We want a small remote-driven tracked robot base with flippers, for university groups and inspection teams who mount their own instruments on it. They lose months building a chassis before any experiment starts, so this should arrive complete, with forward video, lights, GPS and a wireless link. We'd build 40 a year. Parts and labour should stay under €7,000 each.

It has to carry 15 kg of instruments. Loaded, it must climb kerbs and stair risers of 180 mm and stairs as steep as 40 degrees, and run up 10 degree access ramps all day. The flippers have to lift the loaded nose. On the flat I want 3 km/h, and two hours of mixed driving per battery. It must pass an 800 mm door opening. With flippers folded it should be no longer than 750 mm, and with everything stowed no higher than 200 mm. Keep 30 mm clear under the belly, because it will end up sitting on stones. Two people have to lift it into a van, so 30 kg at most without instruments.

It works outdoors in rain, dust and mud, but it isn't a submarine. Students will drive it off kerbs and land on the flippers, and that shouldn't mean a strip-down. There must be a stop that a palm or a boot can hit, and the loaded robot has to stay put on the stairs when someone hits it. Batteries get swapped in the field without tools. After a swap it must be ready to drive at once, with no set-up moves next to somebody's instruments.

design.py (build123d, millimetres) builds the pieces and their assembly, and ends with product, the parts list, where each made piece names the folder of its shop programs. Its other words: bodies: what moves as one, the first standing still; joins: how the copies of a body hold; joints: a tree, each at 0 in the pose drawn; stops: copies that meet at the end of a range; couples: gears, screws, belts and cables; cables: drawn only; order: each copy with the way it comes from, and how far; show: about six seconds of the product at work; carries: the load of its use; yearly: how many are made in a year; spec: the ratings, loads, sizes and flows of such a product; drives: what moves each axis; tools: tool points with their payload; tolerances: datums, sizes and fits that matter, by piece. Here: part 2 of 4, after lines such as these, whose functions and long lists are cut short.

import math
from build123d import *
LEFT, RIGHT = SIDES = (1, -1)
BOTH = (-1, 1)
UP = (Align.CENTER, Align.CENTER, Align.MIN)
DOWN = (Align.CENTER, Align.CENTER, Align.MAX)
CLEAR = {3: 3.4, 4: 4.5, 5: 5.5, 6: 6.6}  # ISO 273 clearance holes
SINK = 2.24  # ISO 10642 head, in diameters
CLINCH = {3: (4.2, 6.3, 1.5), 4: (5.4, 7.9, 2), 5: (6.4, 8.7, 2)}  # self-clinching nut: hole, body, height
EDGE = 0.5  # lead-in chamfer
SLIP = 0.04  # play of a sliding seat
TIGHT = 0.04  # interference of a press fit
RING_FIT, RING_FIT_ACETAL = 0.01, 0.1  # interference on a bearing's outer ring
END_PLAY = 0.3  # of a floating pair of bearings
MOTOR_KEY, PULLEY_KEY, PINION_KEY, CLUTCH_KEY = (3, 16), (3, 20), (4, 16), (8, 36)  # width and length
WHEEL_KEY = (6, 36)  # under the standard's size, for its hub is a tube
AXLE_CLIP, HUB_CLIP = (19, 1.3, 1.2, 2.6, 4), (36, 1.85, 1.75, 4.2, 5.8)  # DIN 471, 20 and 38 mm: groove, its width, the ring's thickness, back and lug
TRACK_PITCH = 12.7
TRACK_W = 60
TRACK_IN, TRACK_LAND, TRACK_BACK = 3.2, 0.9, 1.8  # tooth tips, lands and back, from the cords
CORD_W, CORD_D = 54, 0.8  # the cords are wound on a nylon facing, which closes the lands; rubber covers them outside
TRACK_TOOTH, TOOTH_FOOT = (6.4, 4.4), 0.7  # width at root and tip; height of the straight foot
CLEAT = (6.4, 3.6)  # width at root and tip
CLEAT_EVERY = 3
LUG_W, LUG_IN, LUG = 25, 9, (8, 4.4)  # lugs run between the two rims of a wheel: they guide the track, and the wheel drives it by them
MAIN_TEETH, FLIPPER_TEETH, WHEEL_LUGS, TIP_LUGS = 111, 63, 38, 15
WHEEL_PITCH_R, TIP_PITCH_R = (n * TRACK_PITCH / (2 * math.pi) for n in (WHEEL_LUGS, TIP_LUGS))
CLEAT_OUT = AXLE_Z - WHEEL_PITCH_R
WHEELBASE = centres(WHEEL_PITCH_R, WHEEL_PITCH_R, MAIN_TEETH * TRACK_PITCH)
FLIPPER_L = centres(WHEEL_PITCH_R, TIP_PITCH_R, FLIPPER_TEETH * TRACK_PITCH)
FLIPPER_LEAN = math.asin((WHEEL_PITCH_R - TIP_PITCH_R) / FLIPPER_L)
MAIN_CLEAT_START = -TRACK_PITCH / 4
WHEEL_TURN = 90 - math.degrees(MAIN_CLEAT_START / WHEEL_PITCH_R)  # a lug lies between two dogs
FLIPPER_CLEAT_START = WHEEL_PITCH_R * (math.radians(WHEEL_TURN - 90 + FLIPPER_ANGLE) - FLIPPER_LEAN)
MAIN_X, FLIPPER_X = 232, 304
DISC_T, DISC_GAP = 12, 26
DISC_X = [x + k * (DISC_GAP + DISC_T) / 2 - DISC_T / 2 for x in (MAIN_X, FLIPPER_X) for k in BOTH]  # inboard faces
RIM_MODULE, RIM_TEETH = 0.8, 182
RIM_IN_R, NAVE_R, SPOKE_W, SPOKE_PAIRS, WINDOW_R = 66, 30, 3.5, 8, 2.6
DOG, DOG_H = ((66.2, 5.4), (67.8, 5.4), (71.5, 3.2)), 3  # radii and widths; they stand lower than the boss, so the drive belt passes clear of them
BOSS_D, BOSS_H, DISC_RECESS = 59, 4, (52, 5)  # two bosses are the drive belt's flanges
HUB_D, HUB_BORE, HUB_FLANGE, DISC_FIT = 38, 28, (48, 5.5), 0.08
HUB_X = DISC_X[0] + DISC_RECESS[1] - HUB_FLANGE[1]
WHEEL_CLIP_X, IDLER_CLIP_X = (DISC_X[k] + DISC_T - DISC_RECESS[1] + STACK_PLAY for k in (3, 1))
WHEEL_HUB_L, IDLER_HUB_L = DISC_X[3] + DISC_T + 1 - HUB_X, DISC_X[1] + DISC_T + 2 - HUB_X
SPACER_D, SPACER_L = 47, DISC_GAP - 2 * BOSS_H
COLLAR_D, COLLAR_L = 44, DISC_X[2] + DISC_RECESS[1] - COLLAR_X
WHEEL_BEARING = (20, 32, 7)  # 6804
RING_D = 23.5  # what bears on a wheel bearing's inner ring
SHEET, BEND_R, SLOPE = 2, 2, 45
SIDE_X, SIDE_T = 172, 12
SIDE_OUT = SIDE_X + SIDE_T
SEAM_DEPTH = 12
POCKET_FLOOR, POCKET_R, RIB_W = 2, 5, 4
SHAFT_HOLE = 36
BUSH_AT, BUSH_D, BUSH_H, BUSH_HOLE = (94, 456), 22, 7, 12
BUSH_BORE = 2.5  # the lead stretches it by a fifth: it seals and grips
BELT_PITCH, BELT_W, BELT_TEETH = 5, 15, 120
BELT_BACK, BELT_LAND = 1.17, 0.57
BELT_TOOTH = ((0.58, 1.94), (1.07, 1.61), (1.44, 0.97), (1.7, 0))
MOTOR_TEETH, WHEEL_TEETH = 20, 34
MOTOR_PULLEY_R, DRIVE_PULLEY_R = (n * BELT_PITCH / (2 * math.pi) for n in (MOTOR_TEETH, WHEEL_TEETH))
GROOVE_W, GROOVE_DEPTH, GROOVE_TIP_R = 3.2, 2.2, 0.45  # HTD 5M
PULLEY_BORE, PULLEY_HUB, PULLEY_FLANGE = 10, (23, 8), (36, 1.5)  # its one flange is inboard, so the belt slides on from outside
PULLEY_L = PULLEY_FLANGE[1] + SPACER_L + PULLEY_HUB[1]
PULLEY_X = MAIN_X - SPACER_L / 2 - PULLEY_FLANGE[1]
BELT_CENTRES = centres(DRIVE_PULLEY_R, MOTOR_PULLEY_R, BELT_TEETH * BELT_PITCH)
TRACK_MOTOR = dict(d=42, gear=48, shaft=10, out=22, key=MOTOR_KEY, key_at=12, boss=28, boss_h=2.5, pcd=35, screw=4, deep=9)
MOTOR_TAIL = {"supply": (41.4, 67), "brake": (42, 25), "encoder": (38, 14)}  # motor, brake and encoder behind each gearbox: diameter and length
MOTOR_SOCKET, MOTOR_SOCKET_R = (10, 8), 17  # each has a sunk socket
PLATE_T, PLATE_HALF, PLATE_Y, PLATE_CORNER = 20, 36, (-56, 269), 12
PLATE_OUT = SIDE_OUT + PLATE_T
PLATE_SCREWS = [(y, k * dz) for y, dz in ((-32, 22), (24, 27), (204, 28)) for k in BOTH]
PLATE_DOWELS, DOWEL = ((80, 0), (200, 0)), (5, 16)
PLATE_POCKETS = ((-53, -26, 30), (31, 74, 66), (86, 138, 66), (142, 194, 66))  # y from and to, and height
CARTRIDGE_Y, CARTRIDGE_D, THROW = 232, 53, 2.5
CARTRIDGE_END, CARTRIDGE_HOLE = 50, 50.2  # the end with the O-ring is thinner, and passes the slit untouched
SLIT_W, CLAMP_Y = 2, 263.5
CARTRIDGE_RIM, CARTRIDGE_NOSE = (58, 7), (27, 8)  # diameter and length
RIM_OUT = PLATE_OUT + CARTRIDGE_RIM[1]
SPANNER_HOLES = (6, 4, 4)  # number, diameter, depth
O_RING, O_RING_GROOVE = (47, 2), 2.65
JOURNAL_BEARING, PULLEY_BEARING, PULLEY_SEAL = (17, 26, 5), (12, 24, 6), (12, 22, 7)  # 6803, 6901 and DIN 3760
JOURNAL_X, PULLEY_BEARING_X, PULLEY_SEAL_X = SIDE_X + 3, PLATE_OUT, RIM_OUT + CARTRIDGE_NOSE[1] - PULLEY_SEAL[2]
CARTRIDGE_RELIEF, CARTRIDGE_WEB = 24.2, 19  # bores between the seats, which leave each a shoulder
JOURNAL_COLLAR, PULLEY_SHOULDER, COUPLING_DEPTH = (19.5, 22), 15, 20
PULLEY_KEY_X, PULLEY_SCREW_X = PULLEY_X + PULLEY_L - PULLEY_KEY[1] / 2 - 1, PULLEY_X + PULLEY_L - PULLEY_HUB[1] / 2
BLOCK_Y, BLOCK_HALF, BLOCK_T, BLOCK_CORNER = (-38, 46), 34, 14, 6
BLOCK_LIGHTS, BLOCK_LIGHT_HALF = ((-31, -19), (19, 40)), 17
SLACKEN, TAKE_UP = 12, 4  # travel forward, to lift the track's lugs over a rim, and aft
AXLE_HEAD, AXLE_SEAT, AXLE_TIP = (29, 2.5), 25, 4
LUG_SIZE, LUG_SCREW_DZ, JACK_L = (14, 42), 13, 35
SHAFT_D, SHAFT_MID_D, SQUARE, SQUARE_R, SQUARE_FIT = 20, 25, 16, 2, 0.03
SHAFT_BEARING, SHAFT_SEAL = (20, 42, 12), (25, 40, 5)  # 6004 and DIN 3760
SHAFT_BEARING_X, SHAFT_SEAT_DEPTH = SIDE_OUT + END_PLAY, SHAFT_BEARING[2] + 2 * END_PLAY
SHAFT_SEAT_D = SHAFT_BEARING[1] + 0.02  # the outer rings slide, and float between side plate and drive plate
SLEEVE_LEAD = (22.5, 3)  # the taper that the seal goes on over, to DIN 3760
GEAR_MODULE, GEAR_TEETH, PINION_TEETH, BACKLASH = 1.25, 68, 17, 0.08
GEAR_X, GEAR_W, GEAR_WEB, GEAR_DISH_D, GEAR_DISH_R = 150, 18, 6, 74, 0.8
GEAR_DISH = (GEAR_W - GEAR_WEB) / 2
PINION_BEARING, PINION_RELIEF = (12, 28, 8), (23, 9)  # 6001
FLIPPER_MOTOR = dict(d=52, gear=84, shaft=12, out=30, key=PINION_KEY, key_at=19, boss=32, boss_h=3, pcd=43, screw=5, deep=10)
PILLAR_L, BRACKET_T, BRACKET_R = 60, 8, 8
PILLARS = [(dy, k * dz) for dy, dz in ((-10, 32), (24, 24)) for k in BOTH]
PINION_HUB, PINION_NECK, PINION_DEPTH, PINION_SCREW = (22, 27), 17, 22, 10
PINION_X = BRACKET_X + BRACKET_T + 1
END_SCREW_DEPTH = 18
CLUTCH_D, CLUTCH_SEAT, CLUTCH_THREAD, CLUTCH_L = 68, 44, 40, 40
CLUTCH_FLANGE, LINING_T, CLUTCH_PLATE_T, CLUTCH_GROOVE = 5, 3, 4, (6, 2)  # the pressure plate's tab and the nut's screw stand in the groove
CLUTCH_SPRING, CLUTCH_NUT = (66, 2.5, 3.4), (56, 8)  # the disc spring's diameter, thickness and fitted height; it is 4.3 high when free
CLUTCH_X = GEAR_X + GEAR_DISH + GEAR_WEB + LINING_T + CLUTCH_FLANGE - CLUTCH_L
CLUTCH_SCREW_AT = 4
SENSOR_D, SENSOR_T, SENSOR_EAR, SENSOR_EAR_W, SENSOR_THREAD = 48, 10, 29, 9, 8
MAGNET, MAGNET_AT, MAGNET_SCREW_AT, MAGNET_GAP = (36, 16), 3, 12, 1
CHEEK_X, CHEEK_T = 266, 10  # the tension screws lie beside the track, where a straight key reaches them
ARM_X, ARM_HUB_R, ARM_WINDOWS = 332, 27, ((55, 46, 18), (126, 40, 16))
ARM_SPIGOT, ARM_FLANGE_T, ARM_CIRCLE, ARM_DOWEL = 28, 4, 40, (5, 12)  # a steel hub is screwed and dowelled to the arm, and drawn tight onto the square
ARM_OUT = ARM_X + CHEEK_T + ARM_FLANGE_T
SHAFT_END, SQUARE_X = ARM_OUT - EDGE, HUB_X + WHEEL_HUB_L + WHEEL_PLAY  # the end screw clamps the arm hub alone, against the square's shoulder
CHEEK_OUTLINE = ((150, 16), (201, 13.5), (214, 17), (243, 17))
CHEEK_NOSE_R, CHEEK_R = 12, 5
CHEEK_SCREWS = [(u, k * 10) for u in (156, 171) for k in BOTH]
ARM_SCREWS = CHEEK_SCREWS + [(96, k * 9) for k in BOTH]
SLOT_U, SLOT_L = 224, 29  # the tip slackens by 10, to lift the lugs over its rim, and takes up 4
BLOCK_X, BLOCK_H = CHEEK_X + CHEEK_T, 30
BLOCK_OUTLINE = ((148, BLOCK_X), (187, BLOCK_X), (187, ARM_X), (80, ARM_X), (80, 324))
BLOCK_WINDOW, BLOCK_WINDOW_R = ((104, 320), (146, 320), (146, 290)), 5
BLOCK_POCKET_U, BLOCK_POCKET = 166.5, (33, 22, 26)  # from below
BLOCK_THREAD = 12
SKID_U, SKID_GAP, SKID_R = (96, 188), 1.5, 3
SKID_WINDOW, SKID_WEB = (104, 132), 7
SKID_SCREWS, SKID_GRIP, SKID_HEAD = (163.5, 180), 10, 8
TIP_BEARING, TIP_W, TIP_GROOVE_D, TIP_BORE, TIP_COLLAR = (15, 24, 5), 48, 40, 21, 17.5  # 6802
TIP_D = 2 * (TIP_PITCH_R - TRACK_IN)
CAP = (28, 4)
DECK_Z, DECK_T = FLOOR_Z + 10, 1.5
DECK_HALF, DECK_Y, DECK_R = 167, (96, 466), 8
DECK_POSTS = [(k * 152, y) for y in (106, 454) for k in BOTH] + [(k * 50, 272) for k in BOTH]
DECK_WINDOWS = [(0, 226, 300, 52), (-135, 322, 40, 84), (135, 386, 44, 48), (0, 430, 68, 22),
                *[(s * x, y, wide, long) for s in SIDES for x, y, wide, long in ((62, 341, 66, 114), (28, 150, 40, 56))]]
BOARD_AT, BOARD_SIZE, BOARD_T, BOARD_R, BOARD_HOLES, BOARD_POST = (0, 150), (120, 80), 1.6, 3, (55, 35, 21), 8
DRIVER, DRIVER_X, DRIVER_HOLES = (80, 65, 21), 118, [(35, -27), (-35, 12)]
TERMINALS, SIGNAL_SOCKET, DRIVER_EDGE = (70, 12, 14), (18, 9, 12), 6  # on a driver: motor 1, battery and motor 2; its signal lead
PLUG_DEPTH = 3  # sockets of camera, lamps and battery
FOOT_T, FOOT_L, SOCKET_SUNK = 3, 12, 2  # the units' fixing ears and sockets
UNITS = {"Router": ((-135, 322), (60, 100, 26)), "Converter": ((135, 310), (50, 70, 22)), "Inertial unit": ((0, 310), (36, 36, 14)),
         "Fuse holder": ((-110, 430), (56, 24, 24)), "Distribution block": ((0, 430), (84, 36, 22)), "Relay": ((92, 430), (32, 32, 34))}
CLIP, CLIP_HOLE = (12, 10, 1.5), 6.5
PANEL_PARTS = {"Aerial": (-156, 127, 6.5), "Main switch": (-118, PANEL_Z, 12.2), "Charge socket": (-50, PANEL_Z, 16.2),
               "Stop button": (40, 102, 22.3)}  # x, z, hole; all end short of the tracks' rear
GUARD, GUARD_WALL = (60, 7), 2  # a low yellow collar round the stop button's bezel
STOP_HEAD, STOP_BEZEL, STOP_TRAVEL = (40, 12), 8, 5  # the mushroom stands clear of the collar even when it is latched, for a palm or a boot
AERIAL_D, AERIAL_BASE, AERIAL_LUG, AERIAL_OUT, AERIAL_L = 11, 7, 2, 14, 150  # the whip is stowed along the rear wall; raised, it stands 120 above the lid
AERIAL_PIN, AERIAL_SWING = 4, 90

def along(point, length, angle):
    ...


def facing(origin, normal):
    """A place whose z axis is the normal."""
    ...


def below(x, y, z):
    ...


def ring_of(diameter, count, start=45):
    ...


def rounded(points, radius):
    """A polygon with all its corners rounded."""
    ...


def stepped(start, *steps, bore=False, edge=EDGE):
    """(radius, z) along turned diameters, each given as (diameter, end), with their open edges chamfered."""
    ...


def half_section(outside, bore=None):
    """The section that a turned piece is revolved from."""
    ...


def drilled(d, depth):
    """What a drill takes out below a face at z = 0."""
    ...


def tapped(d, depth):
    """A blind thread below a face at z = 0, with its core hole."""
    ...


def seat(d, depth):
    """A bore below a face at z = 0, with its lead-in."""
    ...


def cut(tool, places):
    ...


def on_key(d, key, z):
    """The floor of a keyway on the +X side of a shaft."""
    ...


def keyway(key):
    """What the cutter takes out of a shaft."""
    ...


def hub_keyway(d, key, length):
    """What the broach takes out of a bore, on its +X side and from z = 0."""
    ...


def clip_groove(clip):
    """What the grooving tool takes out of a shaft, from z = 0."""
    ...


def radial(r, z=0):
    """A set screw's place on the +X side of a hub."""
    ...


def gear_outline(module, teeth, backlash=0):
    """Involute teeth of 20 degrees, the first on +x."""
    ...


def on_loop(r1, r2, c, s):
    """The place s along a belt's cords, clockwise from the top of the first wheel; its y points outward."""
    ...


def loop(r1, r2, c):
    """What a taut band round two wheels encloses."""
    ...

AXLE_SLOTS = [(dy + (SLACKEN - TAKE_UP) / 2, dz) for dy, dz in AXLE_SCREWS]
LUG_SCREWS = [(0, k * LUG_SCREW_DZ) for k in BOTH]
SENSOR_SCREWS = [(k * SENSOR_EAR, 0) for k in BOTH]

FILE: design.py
def make_cable_bush():
    with BuildPart() as bush:
        Cylinder(BUSH_D / 2, BUSH_H, align=UP)
        fillet(bush.edges().group_by(Axis.Z)[-1], 1)
        Cylinder(BUSH_HOLE / 2, SHEET, align=DOWN)
        with Locations((0, 0, -SHEET)):
            Cone(BUSH_HOLE / 2 - 1, BUSH_HOLE / 2 + 0.8, 3, align=DOWN)
        Hole(BUSH_BORE / 2)
    return bush.part


# ---------------------------------------------------------------- track drive: +Z points outboard

CLAMP_ENDS = [facing((CLAMP_Y, k * PLATE_HALF, PLATE_T / 2), (0, k, 0)) for k in BOTH]


def plate_pockets():
    with BuildSketch(mode=Mode.PRIVATE) as pockets:
        for y0, y1, high in PLATE_POCKETS:
            with Locations(((y0 + y1) / 2, 0)):
                RectangleRounded(y1 - y0, high, POCKET_R + 2)
    return pockets.sketch


def make_drive_plate():
    inside = lambda points: [below(*p, 0) for p in points]
    with BuildPart() as plate:
        with BuildSketch() as outline:
            with Locations((sum(PLATE_Y) / 2, 0)):
                Rectangle(PLATE_Y[1] - PLATE_Y[0], 2 * PLATE_HALF)
            chamfer(outline.vertices().group_by(Axis.X)[0], PLATE_CORNER)
            fillet(outline.vertices(), BEND_R)
        extrude(amount=PLATE_T)
        extrude(plate_pockets(), amount=PLATE_T - POCKET_FLOOR, mode=Mode.SUBTRACT)
        cut(seat(SHAFT_SEAT_D, SHAFT_SEAT_DEPTH), inside([(0, 0)]))
        cut(drilled(SHAFT_HOLE, PLATE_T), inside([(0, 0)]))
        cut(seat(*SHAFT_SEAL[1:]), [Pos(0, 0, PLATE_T)])
        cut(seat(CARTRIDGE_D, PLATE_T), [Pos(CARTRIDGE_Y, 0, PLATE_T)])
        with Locations((PLATE_Y[1], 0)):
            Box(CARTRIDGE_D, SLIT_W, PLATE_T, align=UP, mode=Mode.SUBTRACT)
        cut(drilled(CLEAR[5], PLATE_HALF), CLAMP_ENDS)
        cut(tapped(5, SEAM_DEPTH + 2), inside(PLATE_SCREWS))
        cut(drilled(DOWEL[0], DOWEL[1] / 2 + 2), inside(PLATE_DOWELS))
    return plate.part


RIM_TOP = RIM_OUT - SIDE_X
CARTRIDGE_L = RIM_TOP + CARTRIDGE_NOSE[1]
CARTRIDGE_BODY = ((CARTRIDGE_END - SLIP, SIDE_T + EDGE), (CARTRIDGE_D - SLIP, PLATE_OUT - SIDE_X), (CARTRIDGE_RIM[0], RIM_TOP))
CARTRIDGE_BORES = {  # diameter, and depth from the motor's face
    "pilot for the motor": (TRACK_MOTOR["boss"] + 0.05, JOURNAL_X - SIDE_X),
    "journal bearing's seat": (JOURNAL_BEARING[1] - RING_FIT, JOURNAL_X + JOURNAL_BEARING[2] - SIDE_X),
    "relief": (CARTRIDGE_RELIEF, PULLEY_BEARING_X - SIDE_X),
    "pulley bearing's seat": (PULLEY_BEARING[1] - RING_FIT, PULLEY_BEARING_X + PULLEY_BEARING[2] - SIDE_X)}
CARTRIDGE_SCREWS = [(THROW + x, y) for x, y in ring_of(TRACK_MOTOR["pcd"], 4)]
SPANNER_PLACES = [Rot(0, 0, k * 360 / SPANNER_HOLES[0]) * radial(CARTRIDGE_RIM[0] / 2, RIM_TOP - CARTRIDGE_RIM[1] / 2) for k in range(SPANNER_HOLES[0])]


def make_cartridge():
    with BuildPart() as cartridge:
        revolve(half_section(stepped(0, *CARTRIDGE_BODY)), Axis.Z)
        with BuildSketch(Plane.XY.offset(SIDE_T / 2)):
            Circle(CARTRIDGE_D)
            Circle(O_RING[0] / 2, mode=Mode.SUBTRACT)
        extrude(amount=O_RING_GROOVE / 2, both=True, mode=Mode.SUBTRACT)
        with Locations((THROW, 0, RIM_TOP)):
            Cylinder(CARTRIDGE_NOSE[0] / 2, CARTRIDGE_NOSE[1], align=UP)
        pilot, *bores = CARTRIDGE_BORES.values()
        cut(seat(*pilot), [below(THROW, 0, 0)])
        for bore in (*bores, (CARTRIDGE_WEB, CARTRIDGE_L)):
            cut(drilled(*bore), [below(THROW, 0, 0)])
        cut(seat(*PULLEY_SEAL[1:]), [Pos(THROW, 0, CARTRIDGE_L)])
        cut(drilled(CLEAR[4], RIM_TOP), [Pos(*p, RIM_TOP) for p in CARTRIDGE_SCREWS])
        cut(drilled(*SPANNER_HOLES[1:]), SPANNER_PLACES)
    return cartridge.part


PULLEY_SHAFT = [  # a taper leads the seal from the keyed end to its running face
    *stepped(0, (JOURNAL_BEARING[0], JOURNAL_BEARING[2] + END_PLAY), JOURNAL_COLLAR, (PULLEY_SHOULDER, PULLEY_BEARING_X - JOURNAL_X),
             (PULLEY_BEARING[0], CARTRIDGE_L), edge=0.3)[:-2], (PULLEY_SEAL[0] / 2, PULLEY_SEAL_X + PULLEY_SEAL[2] - JOURNAL_X),
    (PULLEY_BORE / 2, PULLEY_X - JOURNAL_X), *stepped(0, (PULLEY_BORE, PULLEY_X + PULLEY_L + 1 - JOURNAL_X), edge=0.3)[2:]]


def chip_room(m, depth):
    """The cross hole that the keyway of a blind bore runs out into: its diameter and its place along the bore."""
    return m["key"][0] + 1, depth - 1 - m["out"] + m["key_at"] + m["key"][1] / 2


def motor_socket(m, depth, outside):
    """The keyed bore for a motor's shaft, above z = 0; the shaft ends 1 short of its floor."""
    hole, z = chip_room(m, depth)
    with BuildPart(mode=Mode.PRIVATE) as socket:
        add(below(0, 0, 0) * seat(m["shaft"] + 0.02, depth))
        add(hub_keyway(m["shaft"], m["key"], z))
        add(radial(outside / 2, z) * drilled(hole, outside / 2))
    return socket.part


def make_pulley_shaft():
    with BuildPart() as shaft:
        revolve(half_section(PULLEY_SHAFT), Axis.Z)
        add(motor_socket(TRACK_MOTOR, COUPLING_DEPTH, JOURNAL_COLLAR[0]), mode=Mode.SUBTRACT)
        cut(keyway(PULLEY_KEY), [on_key(PULLEY_BORE, PULLEY_KEY, PULLEY_KEY_X - JOURNAL_X)])
    return shaft.part


def pulley_teeth(teeth):
    """The section of an HTD pulley, with a tooth on +x."""
    r = teeth * BELT_PITCH / (2 * math.pi) - BELT_LAND
    with BuildSketch(mode=Mode.PRIVATE) as section:
        Circle(r)
        with PolarLocations(r, teeth, 180 / teeth):
            SlotOverall(2 * GROOVE_DEPTH, GROOVE_W, mode=Mode.SUBTRACT)
        fillet(section.vertices().filter_by(lambda v: abs(v.Y) > 1e-3 and math.hypot(v.X, v.Y) > r - 1e-3), GROOVE_TIP_R)
    return section.sketch


def make_motor_pulley():
    with BuildPart() as pulley:
        Cylinder(PULLEY_FLANGE[0] / 2, PULLEY_FLANGE[1], align=UP)
        extrude(Plane.XY.offset(PULLEY_FLANGE[1]) * pulley_teeth(MOTOR_TEETH), amount=SPACER_L)
        Cylinder(PULLEY_HUB[0] / 2, PULLEY_L, align=UP)
        Hole(PULLEY_BORE / 2 + 0.01)
        add(hub_keyway(PULLEY_BORE, PULLEY_KEY, PULLEY_L), mode=Mode.SUBTRACT)
        cut(drilled(4, PULLEY_HUB[0] / 2), [radial(PULLEY_HUB[0] / 2, PULLEY_SCREW_X - PULLEY_X)])
    return pulley.part


def make_drive_pulley():
    with BuildPart() as pulley:
        extrude(pulley_teeth(WHEEL_TEETH), amount=SPACER_L)
        cut(seat(HUB_D + 0.02, SPACER_L), [below(0, 0, 0)])
        add(hub_keyway(HUB_D, WHEEL_KEY, SPACER_L), mode=Mode.SUBTRACT)
    return pulley.part


DRIVE_LOOP = (DRIVE_PULLEY_R, MOTOR_PULLEY_R, BELT_CENTRES)
CARTRIDGE_TURN = math.degrees(math.acos((BELT_CENTRES ** 2 - CARTRIDGE_Y ** 2 - THROW ** 2) / (2 * CARTRIDGE_Y * THROW)))  # with the belt taut
BELT_RISE = math.degrees(math.asin(THROW * math.sin(math.radians(CARTRIDGE_TURN)) / BELT_CENTRES))
BELT_LEAN = math.asin((DRIVE_PULLEY_R - MOTOR_PULLEY_R) / BELT_CENTRES)
BELT_START = DRIVE_PULLEY_R * (math.radians(BELT_RISE + 90 - WHEEL_TURN) - BELT_LEAN) + BELT_PITCH / 2  # its teeth lie in the pulleys' grooves
MOTOR_TURN = 90 - math.degrees(BELT_LEAN + (BELT_START + BELT_PITCH / 2 - BELT_CENTRES * math.cos(BELT_LEAN)) % BELT_PITCH / MOTOR_PULLEY_R)


def make_drive_belt():
    half = [(u, -BELT_LAND - depth) for u, depth in BELT_TOOTH]
    tooth = [(-u, h) for u, h in half[::-1]] + half
    inside = [(on_loop(*DRIVE_LOOP, BELT_START + k * BELT_PITCH + u) * Pos(0, h)).position for k in range(BELT_TEETH) for u, h in tooth]
    with BuildPart() as belt:
        back = loop(DRIVE_PULLEY_R + BELT_BACK, MOTOR_PULLEY_R + BELT_BACK, BELT_CENTRES).wire()
        extrude(Plane.XY.offset(-BELT_W / 2) * Face(back, [Wire.make_polygon(inside)]), amount=BELT_W, dir=(0, 0, 1))
    return belt.part


def tail_ends(m):
    """Where motor, brake and encoder end, behind the gearbox's face."""
    lengths = [long for _, long in MOTOR_TAIL.values()]
    return {name: -m["gear"] - sum(lengths[:k + 1]) for k, name in enumerate(MOTOR_TAIL)}


def tail_socket(m, name):
    return radial(MOTOR_SOCKET_R, tail_ends(m)[name] + MOTOR_TAIL["encoder"][1] / 2)


def gear_motor(m):
    """A brushed motor with its planetary gearbox, spring-applied brake and encoder; the face lies on z = 0."""
    with BuildPart() as motor:
        Cylinder(m["d"] / 2, m["gear"], align=DOWN)
        chamfer(motor.edges().filter_by(GeomType.CIRCLE), 0.4)
        for name, (d, long) in MOTOR_TAIL.items():
            with Locations((0, 0, tail_ends(m)[name])):
                Cylinder(d / 2, long, align=UP)
            with Locations(tail_socket(m, name)):
                Box(*MOTOR_SOCKET, d / 2, align=UP, mode=Mode.SUBTRACT)
        Cylinder(m["boss"] / 2, m["boss_h"], align=UP)
        cut(drilled(m["screw"], m["deep"]), [Pos(*p) for p in ring_of(m["pcd"], 4)])
        cut(drilled(m["shaft"] + 0.1, m["deep"] + m["boss_h"]), [Pos(0, 0, m["boss_h"])])
    return motor.part


def gear_motor_shaft(m):
    with BuildPart() as shaft:
        with Locations((0, 0, -m["deep"])):
            Cylinder(m["shaft"] / 2, m["deep"] + m["out"], align=UP)
        chamfer(shaft.edges().group_by(Axis.Z)[-1], 0.4)
        cut(keyway(m["key"]), [on_key(m["shaft"], m["key"], m["key_at"])])
    return shaft.part


# ---------------------------------------------------------------- wheels and tracks

def disc_windows():
    """The room between spokes that zigzag from nave to rim."""
    step = 360 / SPOKE_PAIRS
    with BuildSketch(mode=Mode.PRIVATE) as windows:
        Circle(RIM_IN_R)
        Circle(NAVE_R, mode=Mode.SUBTRACT)
        for k in range(SPOKE_PAIRS):
            for way in BOTH:
                a, b = Vector(*along((0, 0), NAVE_R - 1, k * step)), Vector(*along((0, 0), RIM_IN_R + 1, (k + way / 2) * step))
                SlotCenterPoint((a + b) / 2, b, SPOKE_W, mode=Mode.SUBTRACT)
        fillet(windows.vertices().filter_by(lambda v: abs(v.Y) > 1e-3 or v.X < 0 or abs(v.X - RIM_IN_R) > 1e-3), WINDOW_R)
    return windows.sketch


DOG_OUTLINE = [(r, -w / 2) for r, w in DOG] + [(r, w / 2) for r, w in DOG[::-1]]
DISC_BORE, DISC_H = HUB_D - DISC_FIT, DISC_T + BOSS_H


def make_wheel_disc():
    with BuildPart() as disc:
        extrude(gear_outline(RIM_MODULE, RIM_TEETH), amount=DISC_T)
        extrude(disc_windows(), amount=DISC_T, mode=Mode.SUBTRACT)
        with BuildSketch(Plane.XY.offset(DISC_T)):
            Circle(BOSS_D / 2)
        extrude(amount=BOSS_H)
        with BuildSketch(Plane.XY.offset(DISC_T)):
            with PolarLocations(0, WHEEL_LUGS, 180 / WHEEL_LUGS):
                Polygon(*DOG_OUTLINE, align=None)
        extrude(amount=DOG_H)
        cut(drilled(*DISC_RECESS), [below(0, 0, 0)])  # for the hub's flange or circlip
        cut(seat(DISC_BORE, DISC_H), [Pos(0, 0, DISC_H), below(0, 0, DISC_RECESS[1])])
        add(hub_keyway(HUB_D, WHEEL_KEY, DISC_H), mode=Mode.SUBTRACT)
    return disc.part


KEY_IN = WHEEL_BEARING[2] + 1 + WHEEL_KEY[1] / 2  # a keyway ends short of the bearing's seat
WHEEL_KEYS, IDLER_KEYS = (KEY_IN, WHEEL_HUB_L - KEY_IN), (KEY_IN,)


def hub_profiles(length):
    """A hub's outside and bore: each bearing is pressed to a shoulder."""
    ring = WHEEL_BEARING[1] - RING_FIT
    return (stepped(0, HUB_FLANGE, (HUB_D, length)),
            stepped(0, (ring, WHEEL_BEARING[2]), (HUB_BORE, length - WHEEL_BEARING[2]), (ring, length), bore=True, edge=0.3))


def hub(length, keys, clip_x):
    with BuildPart() as part:
        revolve(half_section(*hub_profiles(length)), Axis.Z)
        cut(clip_groove(HUB_CLIP), [Pos(0, 0, clip_x - HUB_X)])
        cut(keyway(WHEEL_KEY), [on_key(HUB_D, WHEEL_KEY, z) for z in keys])
    return part.part


def make_wheel_hub():  # carries the four discs of a front wheel and its drive pulley
    return hub(WHEEL_HUB_L, WHEEL_KEYS, WHEEL_CLIP_X)


def make_idler_hub():
    return hub(IDLER_HUB_L, IDLER_KEYS, IDLER_CLIP_X)


SPACER_OUTSIDE, SPACER_BORE = stepped(0, (SPACER_D, SPACER_L)), stepped(0, (HUB_D + SLIP, SPACER_L), bore=True)
COLLAR_OUTSIDE, COLLAR_BORE = stepped(0, (COLLAR_D, COLLAR_L)), stepped(0, (HUB_D + SLIP, COLLAR_L), bore=True)


def make_wheel_spacer():
    with BuildPart() as ring:
        revolve(half_section(SPACER_OUTSIDE, SPACER_BORE), Axis.Z)
        add(hub_keyway(HUB_D, WHEEL_KEY, SPACER_L), mode=Mode.SUBTRACT)
    return ring.part


def make_wheel_collar():  # between the main track's wheel and the flipper's
    with BuildPart() as ring:
        revolve(half_section(COLLAR_OUTSIDE, COLLAR_BORE), Axis.Z)
    return ring.part


def cords(r2, c):
    """The wound cords that carry a track's pull; they and the facing under them are drawn as one ply."""
    with BuildPart(mode=Mode.PRIVATE) as ply:
        with BuildSketch():
            add(loop(WHEEL_PITCH_R + CORD_D / 2, r2 + CORD_D / 2, c))
            add(loop(WHEEL_PITCH_R - TRACK_LAND, r2 - TRACK_LAND, c), mode=Mode.SUBTRACT)
        extrude(amount=CORD_W / 2, both=True)
    return ply.part


def make_main_cords():
    return cords(WHEEL_PITCH_R, WHEELBASE)


def make_flipper_cords():
    return cords(TIP_PITCH_R, FLIPPER_L)


def track(r2, c, teeth, start):
    """A cleated belt, moulded round its cords."""
    r1 = WHEEL_PITCH_R
    places = [on_loop(r1, r2, c, start + k * TRACK_PITCH) for k in range(teeth)]
    rib = lambda *rows: [(w / 2, h) for w, h in rows] + [(-w / 2, h) for w, h in rows[::-1]]  # widths and heights, from the inside out
    tooth = lambda widths, depth: rib((widths[1], -depth), (widths[0], -TRACK_LAND - TOOTH_FOOT), (widths[0], -TRACK_LAND / 2))
    with BuildPart() as belt:
        with BuildSketch(Plane.XY.offset(-TRACK_W / 2)):
            add(loop(r1 + TRACK_BACK, r2 + TRACK_BACK, c))
            add(loop(r1 - TRACK_LAND, r2 - TRACK_LAND, c), mode=Mode.SUBTRACT)
            with Locations(*places):
                Polygon(*tooth(TRACK_TOOTH, TRACK_IN), align=None)
            with Locations(*places[::CLEAT_EVERY]):
                Polygon(*rib((CLEAT[0], TRACK_BACK - 0.5), (CLEAT[1], CLEAT_OUT)), align=None)
        extrude(amount=TRACK_W)
        with BuildSketch(Plane.XY.offset(-LUG_W / 2)):
            with Locations(*places):
                Polygon(*tooth(LUG, LUG_IN), align=None)
        extrude(amount=LUG_W)
        add(cords(r2, c), mode=Mode.SUBTRACT)
    return belt.part


def make_main_track():
    return track(WHEEL_PITCH_R, WHEELBASE, MAIN_TEETH, MAIN_CLEAT_START)


def make_flipper_track():
    return track(TIP_PITCH_R, FLIPPER_L, FLIPPER_TEETH, FLIPPER_CLEAT_START)


# ---------------------------------------------------------------- rear axle

CIRCLIP_AT = HUB_X + IDLER_HUB_L - SIDE_OUT

AXLE_OUTSIDE = stepped(END_PLAY, AXLE_HEAD, (AXLE_SEAT + TIGHT, BLOCK_T), (RING_D, HUB_X - SIDE_OUT), (SHAFT_D, CIRCLIP_AT + AXLE_TIP), edge=0.3)


def make_rear_axle():
    with BuildPart() as axle:
        revolve(half_section(AXLE_OUTSIDE), Axis.Z)
        cut(clip_groove(AXLE_CLIP), [Pos(0, 0, CIRCLIP_AT)])
    return axle.part


def make_axle_block():
    with BuildPart() as block:
        with BuildSketch():
            with Locations((sum(BLOCK_Y) / 2, 0)):
                RectangleRounded(BLOCK_Y[1] - BLOCK_Y[0], 2 * BLOCK_HALF, BLOCK_CORNER)
            for y0, y1 in BLOCK_LIGHTS:
                with Locations(((y0 + y1) / 2, 0)):
                    RectangleRounded(y1 - y0, 2 * BLOCK_LIGHT_HALF, POCKET_R, mode=Mode.SUBTRACT)
            with Locations(*AXLE_SLOTS):
                SlotCenterToCenter(SLACKEN + TAKE_UP, CLEAR[5], mode=Mode.SUBTRACT)
            Circle(AXLE_SEAT / 2, mode=Mode.SUBTRACT)
        extrude(amount=BLOCK_T)
        cut(seat(AXLE_HEAD[0] + 1, AXLE_HEAD[1]), [below(0, 0, 0)])  # the axle's head is shut in between block and side plate
    return block.part


def make_tension_lug():
    with BuildPart() as lug:
        with BuildSketch():
            RectangleRounded(*LUG_SIZE, BEND_R)
            with Locations(*LUG_SCREWS):
                Circle(CLEAR[5] / 2, mode=Mode.SUBTRACT)
        extrude(amount=BLOCK_T)
        cut(drilled(5, LUG_SIZE[0]), [radial(LUG_SIZE[0] / 2, BLOCK_T / 2)])
    return lug.part


# ---------------------------------------------------------------- flipper drive

SHAFT_OUTSIDE = stepped(-SHAFT_END, (SHAFT_D, -SHAFT_BEARING_X), (SHAFT_MID_D, SHAFT_BEARING_X), (SHAFT_D, SHAFT_END))
KEY_X = CLUTCH_X + CLUTCH_KEY[1] / 2
FLAT = (SQUARE + SQUARE_FIT) / 2


def make_flipper_shaft():
    flat = [(FLAT, SQUARE_X), (SHAFT_D, SQUARE_X), (SHAFT_D, SHAFT_END), (FLAT - EDGE, SHAFT_END), (FLAT, SHAFT_END - EDGE)]
    with BuildPart() as shaft:
        revolve(half_section(SHAFT_OUTSIDE), Axis.Z)
        for plane in (Plane.XZ, Plane.YZ):  # a square at each end times the two arms
            with BuildSketch(plane):
                Polygon(*flat, align=None)
                mirror(about=Plane.YZ)
                mirror(about=Plane.XZ)
            extrude(amount=SHAFT_D, both=True, mode=Mode.SUBTRACT)
        cut(keyway(CLUTCH_KEY), [on_key(SHAFT_MID_D, CLUTCH_KEY, KEY_X)])
        cut(tapped(6, END_SCREW_DEPTH), [Pos(0, 0, SHAFT_END), below(0, 0, -SHAFT_END)])
    return shaft.part


GEAR_D, PINION_D = (GEAR_MODULE * (n + 2) for n in (GEAR_TEETH, PINION_TEETH))
GEAR_OUTSIDE = stepped(0, (GEAR_D, GEAR_W))


def gear_bore(stock=0):
    """Both dishes and the bore; stock: what is left on the web and in the bore for grinding."""
    return stepped(0, (GEAR_DISH_D, GEAR_DISH - stock), (CLUTCH_SEAT - 2 * stock, GEAR_W - GEAR_DISH + stock), (GEAR_DISH_D, GEAR_W), bore=True)


def make_flipper_gear():
    with BuildPart() as gear:
        revolve(half_section(GEAR_OUTSIDE, gear_bore()), Axis.Z)
        fillet(gear.edges().filter_by(GeomType.CIRCLE).filter_by_position(Axis.Z, GEAR_DISH - EDGE, GEAR_W - GEAR_DISH + EDGE).group_by(SortBy.RADIUS)[-1], GEAR_DISH_R)
        with BuildSketch():
            Circle(GEAR_D)
            add(gear_outline(GEAR_MODULE, GEAR_TEETH, BACKLASH), mode=Mode.SUBTRACT)
        extrude(amount=GEAR_W, mode=Mode.SUBTRACT)
    return gear.part


# Along the clutch's hub, from its threaded end
LININGS_AT = [GEAR_X + GEAR_DISH + z - CLUTCH_X for z in (GEAR_WEB, -LINING_T)]
CLUTCH_PLATE_AT = LININGS_AT[1] - CLUTCH_PLATE_T
CLUTCH_SPRING_AT = CLUTCH_PLATE_AT - CLUTCH_SPRING[2]
CLUTCH_NUT_AT = CLUTCH_SPRING_AT - CLUTCH_NUT[1]
LINING, CLUTCH_BUSH = (CLUTCH_SEAT + 0.2, CLUTCH_D, LINING_T), (CLUTCH_THREAD + SLIP, CLUTCH_SEAT - SLIP, GEAR_WEB + 2 * LINING_T - 1)
GROOVE_FLOOR = CLUTCH_THREAD / 2 - CLUTCH_GROOVE[1]


def make_clutch_hub():
    with BuildPart() as part:
        revolve(half_section(stepped(0, (CLUTCH_THREAD, CLUTCH_L - CLUTCH_FLANGE), (CLUTCH_D, CLUTCH_L)), stepped(0, (SHAFT_MID_D + 0.03, CLUTCH_L), bore=True)), Axis.Z)
        add(hub_keyway(SHAFT_MID_D, CLUTCH_KEY, CLUTCH_L), mode=Mode.SUBTRACT)
        with Locations((-GROOVE_FLOOR, 0)):
            Box(CLUTCH_GROOVE[1], CLUTCH_GROOVE[0], LININGS_AT[1] + 1, align=(Align.MAX, Align.CENTER, Align.MIN), mode=Mode.SUBTRACT)
        cut(drilled(4, CLUTCH_THREAD / 2), [radial(CLUTCH_THREAD / 2, CLUTCH_SCREW_AT)])
    return part.part


def make_clutch_plate():
    with BuildPart() as plate:
        with BuildSketch():
            Circle(CLUTCH_D / 2)
            Circle(CLUTCH_THREAD / 2 + 0.1, mode=Mode.SUBTRACT)
            with Locations((-GROOVE_FLOOR - 0.2, 0)):
                Rectangle(2 * CLUTCH_GROOVE[1], CLUTCH_GROOVE[0] - 0.1, align=(Align.MAX, Align.CENTER))
        extrude(amount=CLUTCH_PLATE_T)
    return plate.part


def make_clutch_spring():
    (outside, thick, high), bore, land = CLUTCH_SPRING, CLUTCH_THREAD / 2 + 0.2, 1
    with BuildPart() as spring:
        with BuildSketch(Plane.XZ):
            Polygon((bore, 0), (bore + land, 0), (outside / 2, high - thick), (outside / 2, high), (outside / 2 - land, high), (bore, thick), align=None)
        revolve(axis=Axis.Z)
    return spring.part


def make_clutch_nut():
    outside, high = CLUTCH_NUT
    with BuildPart() as part:
        revolve(half_section(stepped(0, CLUTCH_NUT)), Axis.Z)
        Hole(CLUTCH_THREAD / 2)
        with PolarLocations(outside / 2, 4, 45):
            Box(5, 6, high, align=UP, mode=Mode.SUBTRACT)  # for a hook spanner
        cut(drilled(4, outside / 2), [radial(outside / 2, high / 2)])
    return part.part


PINION_FACE = (GEAR_X - 1 - PINION_X, GEAR_X + GEAR_W + 1 - PINION_X)
PINION_OUTSIDE = stepped(0, PINION_HUB, (PINION_NECK, PINION_FACE[0]), (PINION_D, PINION_FACE[1]), (PINION_BEARING[0] + 4, SIDE_X - PINION_X),
                         (PINION_BEARING[0], SIDE_X + PINION_BEARING[2] - PINION_X))
PINION_THREAD = Rot(0, 0, 90) * radial(PINION_HUB[0] / 2, PINION_SCREW)


def make_pinion():
    with BuildPart() as pinion:
        revolve(half_section(PINION_OUTSIDE), Axis.Z)
        with BuildSketch(Plane.XY.offset(PINION_FACE[0])):
            Circle(PINION_D)
            add(gear_outline(GEAR_MODULE, PINION_TEETH, BACKLASH), mode=Mode.SUBTRACT)
        extrude(amount=PINION_FACE[1] - PINION_FACE[0], mode=Mode.SUBTRACT)
        add(motor_socket(FLIPPER_MOTOR, PINION_DEPTH, PINION_HUB[0]), mode=Mode.SUBTRACT)
        cut(drilled(5, PINION_HUB[0] / 2), [PINION_THREAD])
    return pinion.part


FLIPPER_MOTOR_SCREWS = ring_of(FLIPPER_MOTOR["pcd"], 4)


def make_motor_bracket():
    with BuildPart() as bracket:
        with BuildSketch():
            with BuildLine():
                Polyline(PILLARS[0], PILLARS[2], PILLARS[3], PILLARS[1], *FLIPPER_MOTOR_SCREWS[1:3], close=True)
            make_face()
            offset(amount=BRACKET_R)
            with Locations(*PILLARS, *FLIPPER_MOTOR_SCREWS):
                Circle(CLEAR[5] / 2, mode=Mode.SUBTRACT)
        extrude(amount=BRACKET_T)
        cut(seat(FLIPPER_MOTOR["boss"] + 0.1, BRACKET_T), [below(0, 0, 0)])
    return bracket.part


def make_angle_sensor():
    with BuildPart() as sensor:
        with BuildSketch():
            Circle(SENSOR_D / 2)
            SlotCenterPoint((0, SENSOR_EAR / 2), (0, SENSOR_EAR), 12)
        extrude(amount=SENSOR_T)
        with BuildSketch():
            SlotCenterToCenter(2 * SENSOR_EAR, SENSOR_EAR_W)
        extrude(amount=FOOT_T)
        Cylinder(SHAFT_HOLE / 2 - 0.05, 2, align=DOWN)  # pilot
        Hole(SHAFT_MID_D / 2 + MAGNET_GAP)
        cut(drilled(MAGNET[0] + 2 * MAGNET_GAP, SENSOR_T - MAGNET_AT + MAGNET_GAP), [Pos(0, 0, SENSOR_T)])
        cut(drilled(CLEAR[4], FOOT_T), [Pos(*p, FOOT_T) for p in SENSOR_SCREWS])
        with Locations((0, SENSOR_EAR, SENSOR_T)):
            Box(8, 5, PLUG_DEPTH, align=DOWN, mode=Mode.SUBTRACT)  # socket
    return sensor.part


def make_angle_sensor_magnet():
    with BuildPart() as ring:
        revolve(half_section(stepped(0, MAGNET), stepped(0, (SHAFT_MID_D + SLIP, MAGNET[1]), bore=True)), Axis.Z)
        cut(drilled(4, MAGNET[0] / 2), [radial(MAGNET[0] / 2, MAGNET_SCREW_AT)])
    return ring.part


def make_pillar():
    with BuildPart() as pillar:
        with BuildSketch():
            RegularPolygon(5, 6, major_radius=False)
        extrude(amount=PILLAR_L)
        Cylinder(5 / 2, 10, align=DOWN)
        cut(drilled(5, 12), [Pos(0, 0, PILLAR_L)])
    return pillar.part


SLEEVE_L = HUB_X - SHAFT_BEARING_X - SHAFT_BEARING[2]
SLEEVE_OUTSIDE = [(SHAFT_SEAL[0] / 2 - 0.3, 0), (SHAFT_SEAL[0] / 2, 0.3), (SHAFT_SEAL[0] / 2, SLEEVE_L - SLEEVE_LEAD[1]), (SLEEVE_LEAD[0] / 2, SLEEVE_L)]
SLEEVE_BORE = stepped(0, (SHAFT_D + 0.03, SLEEVE_L), bore=True, edge=0.3)
ARM_HUB_OUTSIDE = stepped(SQUARE_X - ARM_X, (RING_D, 0), (ARM_SPIGOT - 0.1, CHEEK_T), (2 * ARM_HUB_R, CHEEK_T + ARM_FLANGE_T), edge=0.3)
ARM_DOWELS = ring_of(ARM_CIRCLE, 2, 0)
ARM_HUB_SCREWS = [p for start in (45, 90, 135) for p in ring_of(ARM_CIRCLE, 2, start)]
CAP_OUTSIDE = stepped(0, CAP)
CAP_BORE = [(CLEAR[6] / 2, 0), (CLEAR[6] / 2, CAP[1] - (6 * SINK - CLEAR[6]) / 2), (6 * SINK / 2, CAP[1])]


def make_seal_sleeve():
    with BuildPart() as sleeve:
        revolve(half_section(SLEEVE_OUTSIDE, SLEEVE_BORE), Axis.Z)
    return sleeve.part


def make_arm_hub():
    with BuildPart() as part:
        revolve(half_section(ARM_HUB_OUTSIDE), Axis.Z)
        with BuildSketch():
            RectangleRounded(SQUARE, SQUARE, SQUARE_R)
            with Locations(*ARM_DOWELS):
                Circle(ARM_DOWEL[0] / 2)
        extrude(amount=ARM_OUT - ARM_X, both=True, mode=Mode.SUBTRACT)
        with Locations(*[(*p, ARM_OUT - ARM_X) for p in ARM_HUB_SCREWS]):
            CounterSinkHole(CLEAR[5] / 2, 5 * SINK / 2, counter_sink_angle=90)
    return part.part


def make_end_cap():
    with BuildPart() as cap:
        revolve(half_section(CAP_OUTSIDE, CAP_BORE), Axis.Z)
    return cap.part


# ---------------------------------------------------------------- flipper arm: X runs from the shaft to the tip

def cheek_outline(root=()):
    """The round-nosed end with the slot that the tip axle slides in."""
    half = [*root, *CHEEK_OUTLINE]
    with BuildSketch(mode=Mode.PRIVATE) as outline:
        Polygon(*[(u, -v) for u, v in half], *half[::-1], align=None)
        corners = outline.vertices().group_by(Axis.X)
        fillet(corners[-1], CHEEK_NOSE_R)
        fillet(outline.vertices().filter_by(lambda v: any(abs(v.X - u) < 1e-3 for u, _ in CHEEK_OUTLINE[:-1])), CHEEK_R)
        with Locations((SLOT_U, 0)):
            SlotOverall(SLOT_L, TIP_BEARING[0] + 0.1, mode=Mode.SUBTRACT)
    return outline.sketch


TENSION_HOLE = facing((CHEEK_OUTLINE[-1][0], 0, CHEEK_T / 2), (1, 0, 0))
TENSION_DEPTH = CHEEK_OUTLINE[-1][0] - FLIPPER_L


def make_cheek():
    with BuildPart() as cheek:
        extrude(cheek_outline(), amount=CHEEK_T)
        chamfer(cheek.edges().group_by(Axis.Z)[-1], EDGE)
        with Locations(*[(*p, CHEEK_T) for p in CHEEK_SCREWS]):
            CounterSinkHole(CLEAR[4] / 2, 4 * SINK / 2, counter_sink_angle=90)
        cut(drilled(CLEAR[5], TENSION_DEPTH), [TENSION_HOLE])
    return cheek.part


def make_arm_plate():  # the outer cheek, carried back to the shaft
    lean = math.asin((ARM_HUB_R - CHEEK_OUTLINE[0][1]) / CHEEK_OUTLINE[0][0])
    with BuildPart() as arm:
        with BuildSketch():
            add(cheek_outline([(ARM_HUB_R * math.sin(lean), ARM_HUB_R * math.cos(lean))]))
            Circle(ARM_HUB_R)
            for u, long, wide in ARM_WINDOWS:
                with Locations((u, 0)):
                    SlotOverall(long, wide, mode=Mode.SUBTRACT)
            with Locations(*ARM_HUB_SCREWS):
                Circle(5 / 2, mode=Mode.SUBTRACT)
            with Locations(*ARM_DOWELS):
                Circle(ARM_DOWEL[0] / 2, mode=Mode.SUBTRACT)
        extrude(amount=CHEEK_T)
        cut(seat(ARM_SPIGOT, CHEEK_T), [Pos(0, 0, CHEEK_T)])
        with Locations(*[(*p, CHEEK_T) for p in ARM_SCREWS]):
            CounterSinkHole(CLEAR[4] / 2, 4 * SINK / 2, counter_sink_angle=90)
        cut(drilled(CLEAR[5], TENSION_DEPTH), [TENSION_HOLE])
    return arm.part


SKID_X = [x + DISC_T / 2 for x in DISC_X[2:]]
BLOCK_HOLES = [  # on the left block: X along the arm, Y outboard from the track's middle, Z up
    *[facing((u, BLOCK_X - FLIPPER_X, v), (0, -1, 0)) for u, v in CHEEK_SCREWS],
    *[facing((u, ARM_X - FLIPPER_X, v), (0, 1, 0)) for u, v in ARM_SCREWS],
    *[below(u, x - FLIPPER_X, -BLOCK_H / 2) for x in SKID_X for u in SKID_SCREWS]]


def make_left_arm_block():
    with BuildPart() as block:
        with BuildSketch(Plane.XY.offset(-BLOCK_H / 2)):
            Polygon(*[(u, x - FLIPPER_X) for u, x in BLOCK_OUTLINE], align=None)
            add(rounded([(u, x - FLIPPER_X) for u, x in BLOCK_WINDOW], BLOCK_WINDOW_R), mode=Mode.SUBTRACT)
        extrude(amount=BLOCK_H)
        with BuildSketch(Plane.XY.offset(-BLOCK_H / 2)):
            with Locations((BLOCK_POCKET_U, 0)):
                RectangleRounded(*BLOCK_POCKET[:2], BLOCK_WINDOW_R)
        extrude(amount=BLOCK_POCKET[2], mode=Mode.SUBTRACT)
        cut(tapped(4, BLOCK_THREAD), BLOCK_HOLES)
    return block.part


def make_right_arm_block():
    with BuildPart() as block:
        mirror(make_left_arm_block(), about=Plane.XZ)
    return block.part


def skid_depth(u):
    """How far below the arm's axis the skid's sole lies: just clear of the belt's teeth."""
    return (WHEEL_PITCH_R - TRACK_IN - SKID_GAP - u * math.sin(FLIPPER_LEAN)) / math.cos(FLIPPER_LEAN)


def make_skid():
    top = BLOCK_H / 2
    shape = lambda ends, web: [(ends[0], top + web), (ends[1], top + web), *[(u, skid_depth(u) - web) for u in ends[::-1]]]
    with BuildPart() as skid:
        with BuildSketch(Plane.XY.offset(-DISC_T / 2)):
            add(rounded(shape(SKID_U, 0), SKID_R))
            add(rounded(shape(SKID_WINDOW, SKID_WEB), SKID_R), mode=Mode.SUBTRACT)
        extrude(amount=DISC_T)
        cut(drilled(CLEAR[4], SKID_GRIP), [facing((u, top, 0), (0, -1, 0)) for u in SKID_SCREWS])
        cut(drilled(SKID_HEAD, BLOCK_H), [facing((u, top + SKID_GRIP, 0), (0, -1, 0)) for u in SKID_SCREWS])
    return skid.part


TIP_SEAT, TIP_SEAT_D = TIP_W / 2 - TIP_BEARING[2], TIP_BEARING[1] - RING_FIT_ACETAL
TIP_OUTSIDE = stepped(-TIP_W / 2, (TIP_D, TIP_W / 2))
TIP_INSIDE = stepped(-TIP_W / 2, (TIP_SEAT_D, -TIP_SEAT), (TIP_BORE, TIP_SEAT), (TIP_SEAT_D, TIP_W / 2), bore=True, edge=0.3)
TIP_AXLE = stepped(CHEEK_X + 1 - FLIPPER_X, (TIP_BEARING[0], BLOCK_X + END_PLAY / 2 - FLIPPER_X), (TIP_COLLAR, -TIP_W / 2), (TIP_BEARING[0], ARM_X + CHEEK_T - 1 - FLIPPER_X), edge=0.2)
TIP_RING_L = ARM_X - FLIPPER_X - TIP_W / 2 - END_PLAY / 2  # collar and ring shut the bearings in between the cheeks
TIP_RING_OUTSIDE, TIP_RING_BORE = stepped(0, (TIP_COLLAR, TIP_RING_L), edge=0.2), stepped(0, (TIP_BEARING[0] + 0.1, TIP_RING_L), bore=True, edge=0.2)
TENSION_X = [x + CHEEK_T / 2 for x in (CHEEK_X, ARM_X)]


def make_tip_wheel():
    with BuildPart() as wheel:
        revolve(half_section(TIP_OUTSIDE, TIP_INSIDE), Axis.Z)
        with BuildSketch():
            Circle(TIP_D)
            Circle(TIP_GROOVE_D / 2, mode=Mode.SUBTRACT)
        extrude(amount=DISC_GAP / 2, both=True, mode=Mode.SUBTRACT)  # the lugs run here
    return wheel.part


def make_tip_axle():
    with BuildPart() as axle:
        revolve(half_section(TIP_AXLE), Axis.Z)
        cut(drilled(5, 2 * TIP_COLLAR), [facing((TIP_COLLAR, 0, x - FLIPPER_X), (1, 0, 0)) for x in TENSION_X])
    return axle.part


def make_tip_ring():
    with BuildPart() as ring:
        revolve(half_section(TIP_RING_OUTSIDE, TIP_RING_BORE), Axis.Z)
    return ring.part


# ---------------------------------------------------------------- electrics

def feet(name):
    """The two fixing holes of a unit on the deck, about its middle."""
    wide, long, _ = UNITS[name][1]
    return [(k * (wide + FOOT_L) / 2, 0) if wide > long else (0, k * (long + FOOT_L) / 2) for k in BOTH]


DRIVERS = [(s * DRIVER_X, BOARD_AT[1]) for s in SIDES]
UNIT_SCREWS = [(x + dx, y + dy) for x, y in DRIVERS for dx, dy in DRIVER_HOLES] + [(x + dx, y + dy) for name, ((x, y), _) in UNITS.items() for dx, dy in feet(name)]
BOARD_SCREWS = [(j * BOARD_HOLES[0], k * BOARD_HOLES[1]) for j in BOTH for k in BOTH] + [(0, k * BOARD_HOLES[2]) for k in BOTH]
BOARD_POSTS = [(BOARD_AT[0] + x, BOARD_AT[1] + y) for x, y in BOARD_SCREWS]


def make_deck():
    with BuildPart() as deck:
        with BuildSketch():
            with Locations((0, sum(DECK_Y) / 2)):
                RectangleRounded(2 * DECK_HALF, DECK_Y[1] - DECK_Y[0], DECK_R)
            for x, y, wide, long in DECK_WINDOWS:
                with Locations((x, y)):
                    RectangleRounded(wide, long, DECK_R, mode=Mode.SUBTRACT)
            with Locations(*DECK_POSTS):
                Circle(CLEAR[4] / 2, mode=Mode.SUBTRACT)
            with Locations(*UNIT_SCREWS, *BOARD_POSTS):
                Circle(CLINCH[3][0] / 2, mode=Mode.SUBTRACT)
        extrude(amount=DECK_T)
    return deck.part


def make_controller_board():
    with BuildPart() as board:
        with BuildSketch():
            RectangleRounded(*BOARD_SIZE, BOARD_R)
            with Locations(*BOARD_SCREWS):
                Circle(3.2 / 2, mode=Mode.SUBTRACT)
        extrude(amount=BOARD_T)
    return board.part


def make_motor_driver():
    wide, long, high = DRIVER
    with BuildPart() as driver:
        Box(wide, long, FOOT_T, align=UP)
        with Locations((0, -2)):
            Box(54, 32, high - 10, align=UP)
            with GridLocations(6.5, 0, 9, 1):
                Box(2, 32, high, align=UP)  # fins
        with Locations((0, long / 2 - DRIVER_EDGE)):
            Box(*TERMINALS, align=UP)
        with Locations((0, DRIVER_EDGE - long / 2)):
            Box(*SIGNAL_SOCKET, align=UP)
        cut(drilled(CLEAR[3], FOOT_T), [Pos(*p, FOOT_T) for p in DRIVER_HOLES])
    return driver.part


SOCKETS = {  # on top of each unit
    "Router": {"supply": (16, 20), "aerial": (-21, 38), "network": (-16, -36), "serial": (16, -36)},
    "Converter": {"in": (0, 26), "router": (-14, 0), "camera": (14, -26)},
    "Inertial unit": {"bus": (-8, -8)},
    "Fuse holder": {"in": (16, 0), "out": (-16, 0), "charge": (0, 0)},
    "Distribution block": {"minus": (-28, -6), "plus": (-6, 8), "to relay": (6, 8), "motor plus": (28, -6), "board": (-6, -8), "converter": (8, -8),
                           "charge": (-28, 8)},
    "Relay": {"in": (-6, 8), "out": (-6, -8), "coil": (8, 0)}}


def boxed_unit(name):
    """A bought unit with two fixing ears, and its sockets on top."""
    wide, long, high = UNITS[name][1]
    with BuildPart() as unit:
        with BuildSketch():
            RectangleRounded(wide, long, 3)
        extrude(amount=high)
        chamfer(unit.edges().group_by(Axis.Z)[-1], 1)
        with BuildSketch():
            SlotCenterPoint((0, 0), feet(name)[1], FOOT_L)
        extrude(amount=FOOT_T)
        cut(drilled(CLEAR[3], FOOT_T), [Pos(*p, FOOT_T) for p in feet(name)])
        with Locations(*[(*p, high) for p in SOCKETS[name].values()]):
            Box(7, 6, SOCKET_SUNK, align=DOWN, mode=Mode.SUBTRACT)
    return unit.part


def make_stop_button():
    with BuildPart() as body:
        Cylinder(14.75, STOP_BEZEL, align=UP)
        fillet(body.edges().group_by(Axis.Z)[-1], 1.2)
        Cylinder(11, 13, align=DOWN)
        with Locations((0, 0, -13)):
            Box(10, 19, 26, align=DOWN)  # contact block
    return body.part


def make_stop_button_head():
    with BuildPart() as head:
        with Locations((0, 0, STOP_BEZEL + STOP_TRAVEL)):
            Cylinder(STOP_HEAD[0] / 2, STOP_HEAD[1], align=UP)
        fillet(head.edges().group_by(Axis.Z)[-1], 7)
        with Locations((0, 0, STOP_BEZEL)):
            Cylinder(9, STOP_TRAVEL, align=UP)
    return head.part


def make_stop_button_guard():
    with BuildPart() as guard:
        Cylinder(GUARD[0] / 2, GUARD[1], align=UP)
        cut(drilled(GUARD[0] - 2 * GUARD_WALL, GUARD[1] - GUARD_WALL), [Pos(0, 0, GUARD[1])])
        Hole(PANEL_PARTS["Stop button"][2] / 2)
    return guard.part


def make_main_switch():
    with BuildPart() as switch:
        with Locations((0, 0, -SHEET)):
            Box(32, 20, 28, align=DOWN)
        with Locations((0, 0, -SHEET)):
            Cylinder(6, 11, align=UP)
        with Locations(Location((0, 0, 7), (8, 0, 0))):
            Cone(2, 3, 18, align=UP)  # lever
    return switch.part


def make_charge_socket():
    with BuildPart() as socket:
        with Locations((0, 0, -SHEET)):
            Cylinder(9.5, 2.5, align=DOWN)
        with Locations((0, 0, -12)):
            Cylinder(8, 21.5, align=UP)
        cut(drilled(13.2, 8), [Pos(0, 0, 9.5)])
        Cylinder(6, 8.5, align=UP)
        cut(drilled(2, 7), [Pos(k * 3.5, 0, 8.5) for k in BOTH])  # the live contacts lie sunk in their insulator
    return socket.part


def make_aerial_base():
    with BuildPart() as base:
        Cylinder(AERIAL_D / 2, AERIAL_BASE, align=UP)
        Cylinder(AERIAL_PIN / 2, AERIAL_OUT, align=UP)
        with Locations((0, 0, AERIAL_BASE)):
            Cylinder(AERIAL_D / 2, AERIAL_LUG, 180 - AERIAL_SWING, align=None)  # stops the whip lying and upright
        Cylinder(3, 10, align=DOWN)
    return base.part


def make_aerial():
    with BuildPart() as aerial:
        with Locations(facing((0, 0, AERIAL_OUT), (1, 0, 0))):
            Cone(4.5, 3.5, AERIAL_L, align=UP)
        fillet(aerial.edges().group_by(Axis.X)[-1], 2)
        with Locations((0, 0, AERIAL_BASE)):
            Cylinder(AERIAL_D / 2, AERIAL_OUT - AERIAL_BASE + 6, align=UP)
            Cylinder(AERIAL_D, AERIAL_LUG + 0.2, 180, align=None, mode=Mode.SUBTRACT)
            Cylinder(AERIAL_PIN / 2 + 0.05, AERIAL_OUT - AERIAL_BASE + 0.2, align=UP, mode=Mode.SUBTRACT)
    return aerial.part


CLIP_DROP = CLIP[2] + CLIP_HOLE / 2 + 0.25


def make_cable_clip():
    with BuildPart() as clip:
        Box(*CLIP, align=DOWN)
        with BuildSketch(Plane.XZ):
            with Locations((0, -CLIP_DROP)):
                Circle(CLIP_HOLE / 2 + 1.2)
                Circle(CLIP_HOLE / 2, mode=Mode.SUBTRACT)
                Rectangle(3, CLIP_HOLE, align=(Align.CENTER, Align.MAX), mode=Mode.SUBTRACT)
        extrude(amount=3, both=True)
    return clip.part


# ---------------------------------------------------------------- standard parts

def shank(d, length):
    return half_section([(d / 2 - 0.12 * d, -length), (d / 2, 0.12 * d - length), (d / 2, 0)])


def key_socket(across, top, depth):
    with BuildSketch(Plane.XY.offset(top), mode=Mode.PRIVATE) as socket:
        RegularPolygon(across / 2, 6, major_radius=False)
    return Solid.extrude(socket.sketch.face(), (0, 0, -depth))


def cross_recess(d, top, depth):
    with BuildPart(mode=Mode.PRIVATE) as recess:
        for plane in (Plane.XZ, Plane.YZ):
            with BuildSketch(plane):
                Polygon((-0.15 * d, top - depth), (0.15 * d, top - depth), (d / 2, top), (-d / 2, top), align=None)
            extrude(amount=0.1 * d, both=True)
    return recess.part


def cap_screw(d, length):  # ISO 4762
    with BuildPart() as screw:
        Cylinder({3: 5.5, 4: 7, 5: 8.5}[d] / 2, d, align=UP)
        chamfer(screw.edges().group_by(Axis.Z)[-1], 0.08 * d)
        revolve(shank(d, length), Axis.Z)
        add(key_socket({3: 2.5, 4: 3, 5: 4}[d], d, 0.55 * d), mode=Mode.SUBTRACT)
    return screw.part


def hex_bolt(d, length):  # ISO 4017
    with BuildPart() as bolt:
        with BuildSketch():
            RegularPolygon(0.8 * d, 6, major_radius=False)
        extrude(amount=0.7 * d)
        revolve(shank(d, length), Axis.Z)
    return bolt.part


def button_screw(d, length, flange=0):  # ISO 7380
    with BuildPart() as screw:
        Cylinder(0.95 * d, 0.55 * d, align=UP)
        fillet(screw.edges().group_by(Axis.Z)[-1], 0.46 * d)
        if flange:
            Cylinder(flange / 2, 0.2 * d, align=UP)
        revolve(shank(d, length), Axis.Z)
        add(key_socket({4: 2.5, 5: 3}[d], 0.55 * d, 0.33 * d), mode=Mode.SUBTRACT)
    return screw.part


def pan_screw(d, length):  # ISO 7045
    head, high = {3: (5.6, 2.4), 4: (8, 3.1), 5: (9.5, 3.7)}[d]
    with BuildPart() as screw:
        Cylinder(head / 2, high, align=UP)
        fillet(screw.edges().group_by(Axis.Z)[-1], 0.55 * high)
        revolve(shank(d, length), Axis.Z)
        add(cross_recess(d, high, 0.5 * d), mode=Mode.SUBTRACT)
    return screw.part


def low_screw(d, length):
    with BuildPart() as screw:
        Cylinder(1.05 * d, 0.3 * d, align=UP)
        fillet(screw.edges().group_by(Axis.Z)[-1], 0.2 * d)
        revolve(shank(d, length), Axis.Z)
        add(cross_recess(d, 0.3 * d, 0.4 * d), mode=Mode.SUBTRACT)
    return screw.part


def sunk_screw(d, length):  # ISO 10642
    with BuildPart() as screw:
        Cone(d / 2, SINK * d / 2, (SINK - 1) * d / 2, align=DOWN)
        revolve(shank(d, length), Axis.Z)
        add(key_socket({4: 2.5, 5: 3, 6: 4}[d], 0, 0.44 * d), mode=Mode.SUBTRACT)
    return screw.part


def set_screw(d, length):  # ISO 4026
    with BuildPart() as screw:
        revolve(shank(d, length), Axis.Z)
        add(key_socket(d / 2, 0, 0.39 * length), mode=Mode.SUBTRACT)
    return screw.part


def nut(d, across, high):
    with BuildPart() as part:
        with BuildSketch():
            RegularPolygon(across / 2, 6, major_radius=False)
            Circle(d / 2, mode=Mode.SUBTRACT)
        extrude(amount=high)
    return part.part


def lock_nut():  # ISO 7040, M5
    with BuildPart() as part:
        add(nut(5, 8, 4.7))
        with Locations((0, 0, 4.7)):
            Cone(3.75, 3.2, 1.5, align=UP)
        Hole(5 / 2)
    return part.part


def spacer(size):
    bore, outside, long = size
    with BuildPart() as part:
        Cylinder(outside / 2, long, align=UP)
        Hole(bore / 2)
    return part.part


def parallel_key(key):  # DIN 6885 A
    with BuildPart() as part:
        add(keyway(key))
        chamfer(part.edges().filter_by(Axis.Z, reverse=True), 0.05 * key[0])
    return part.part
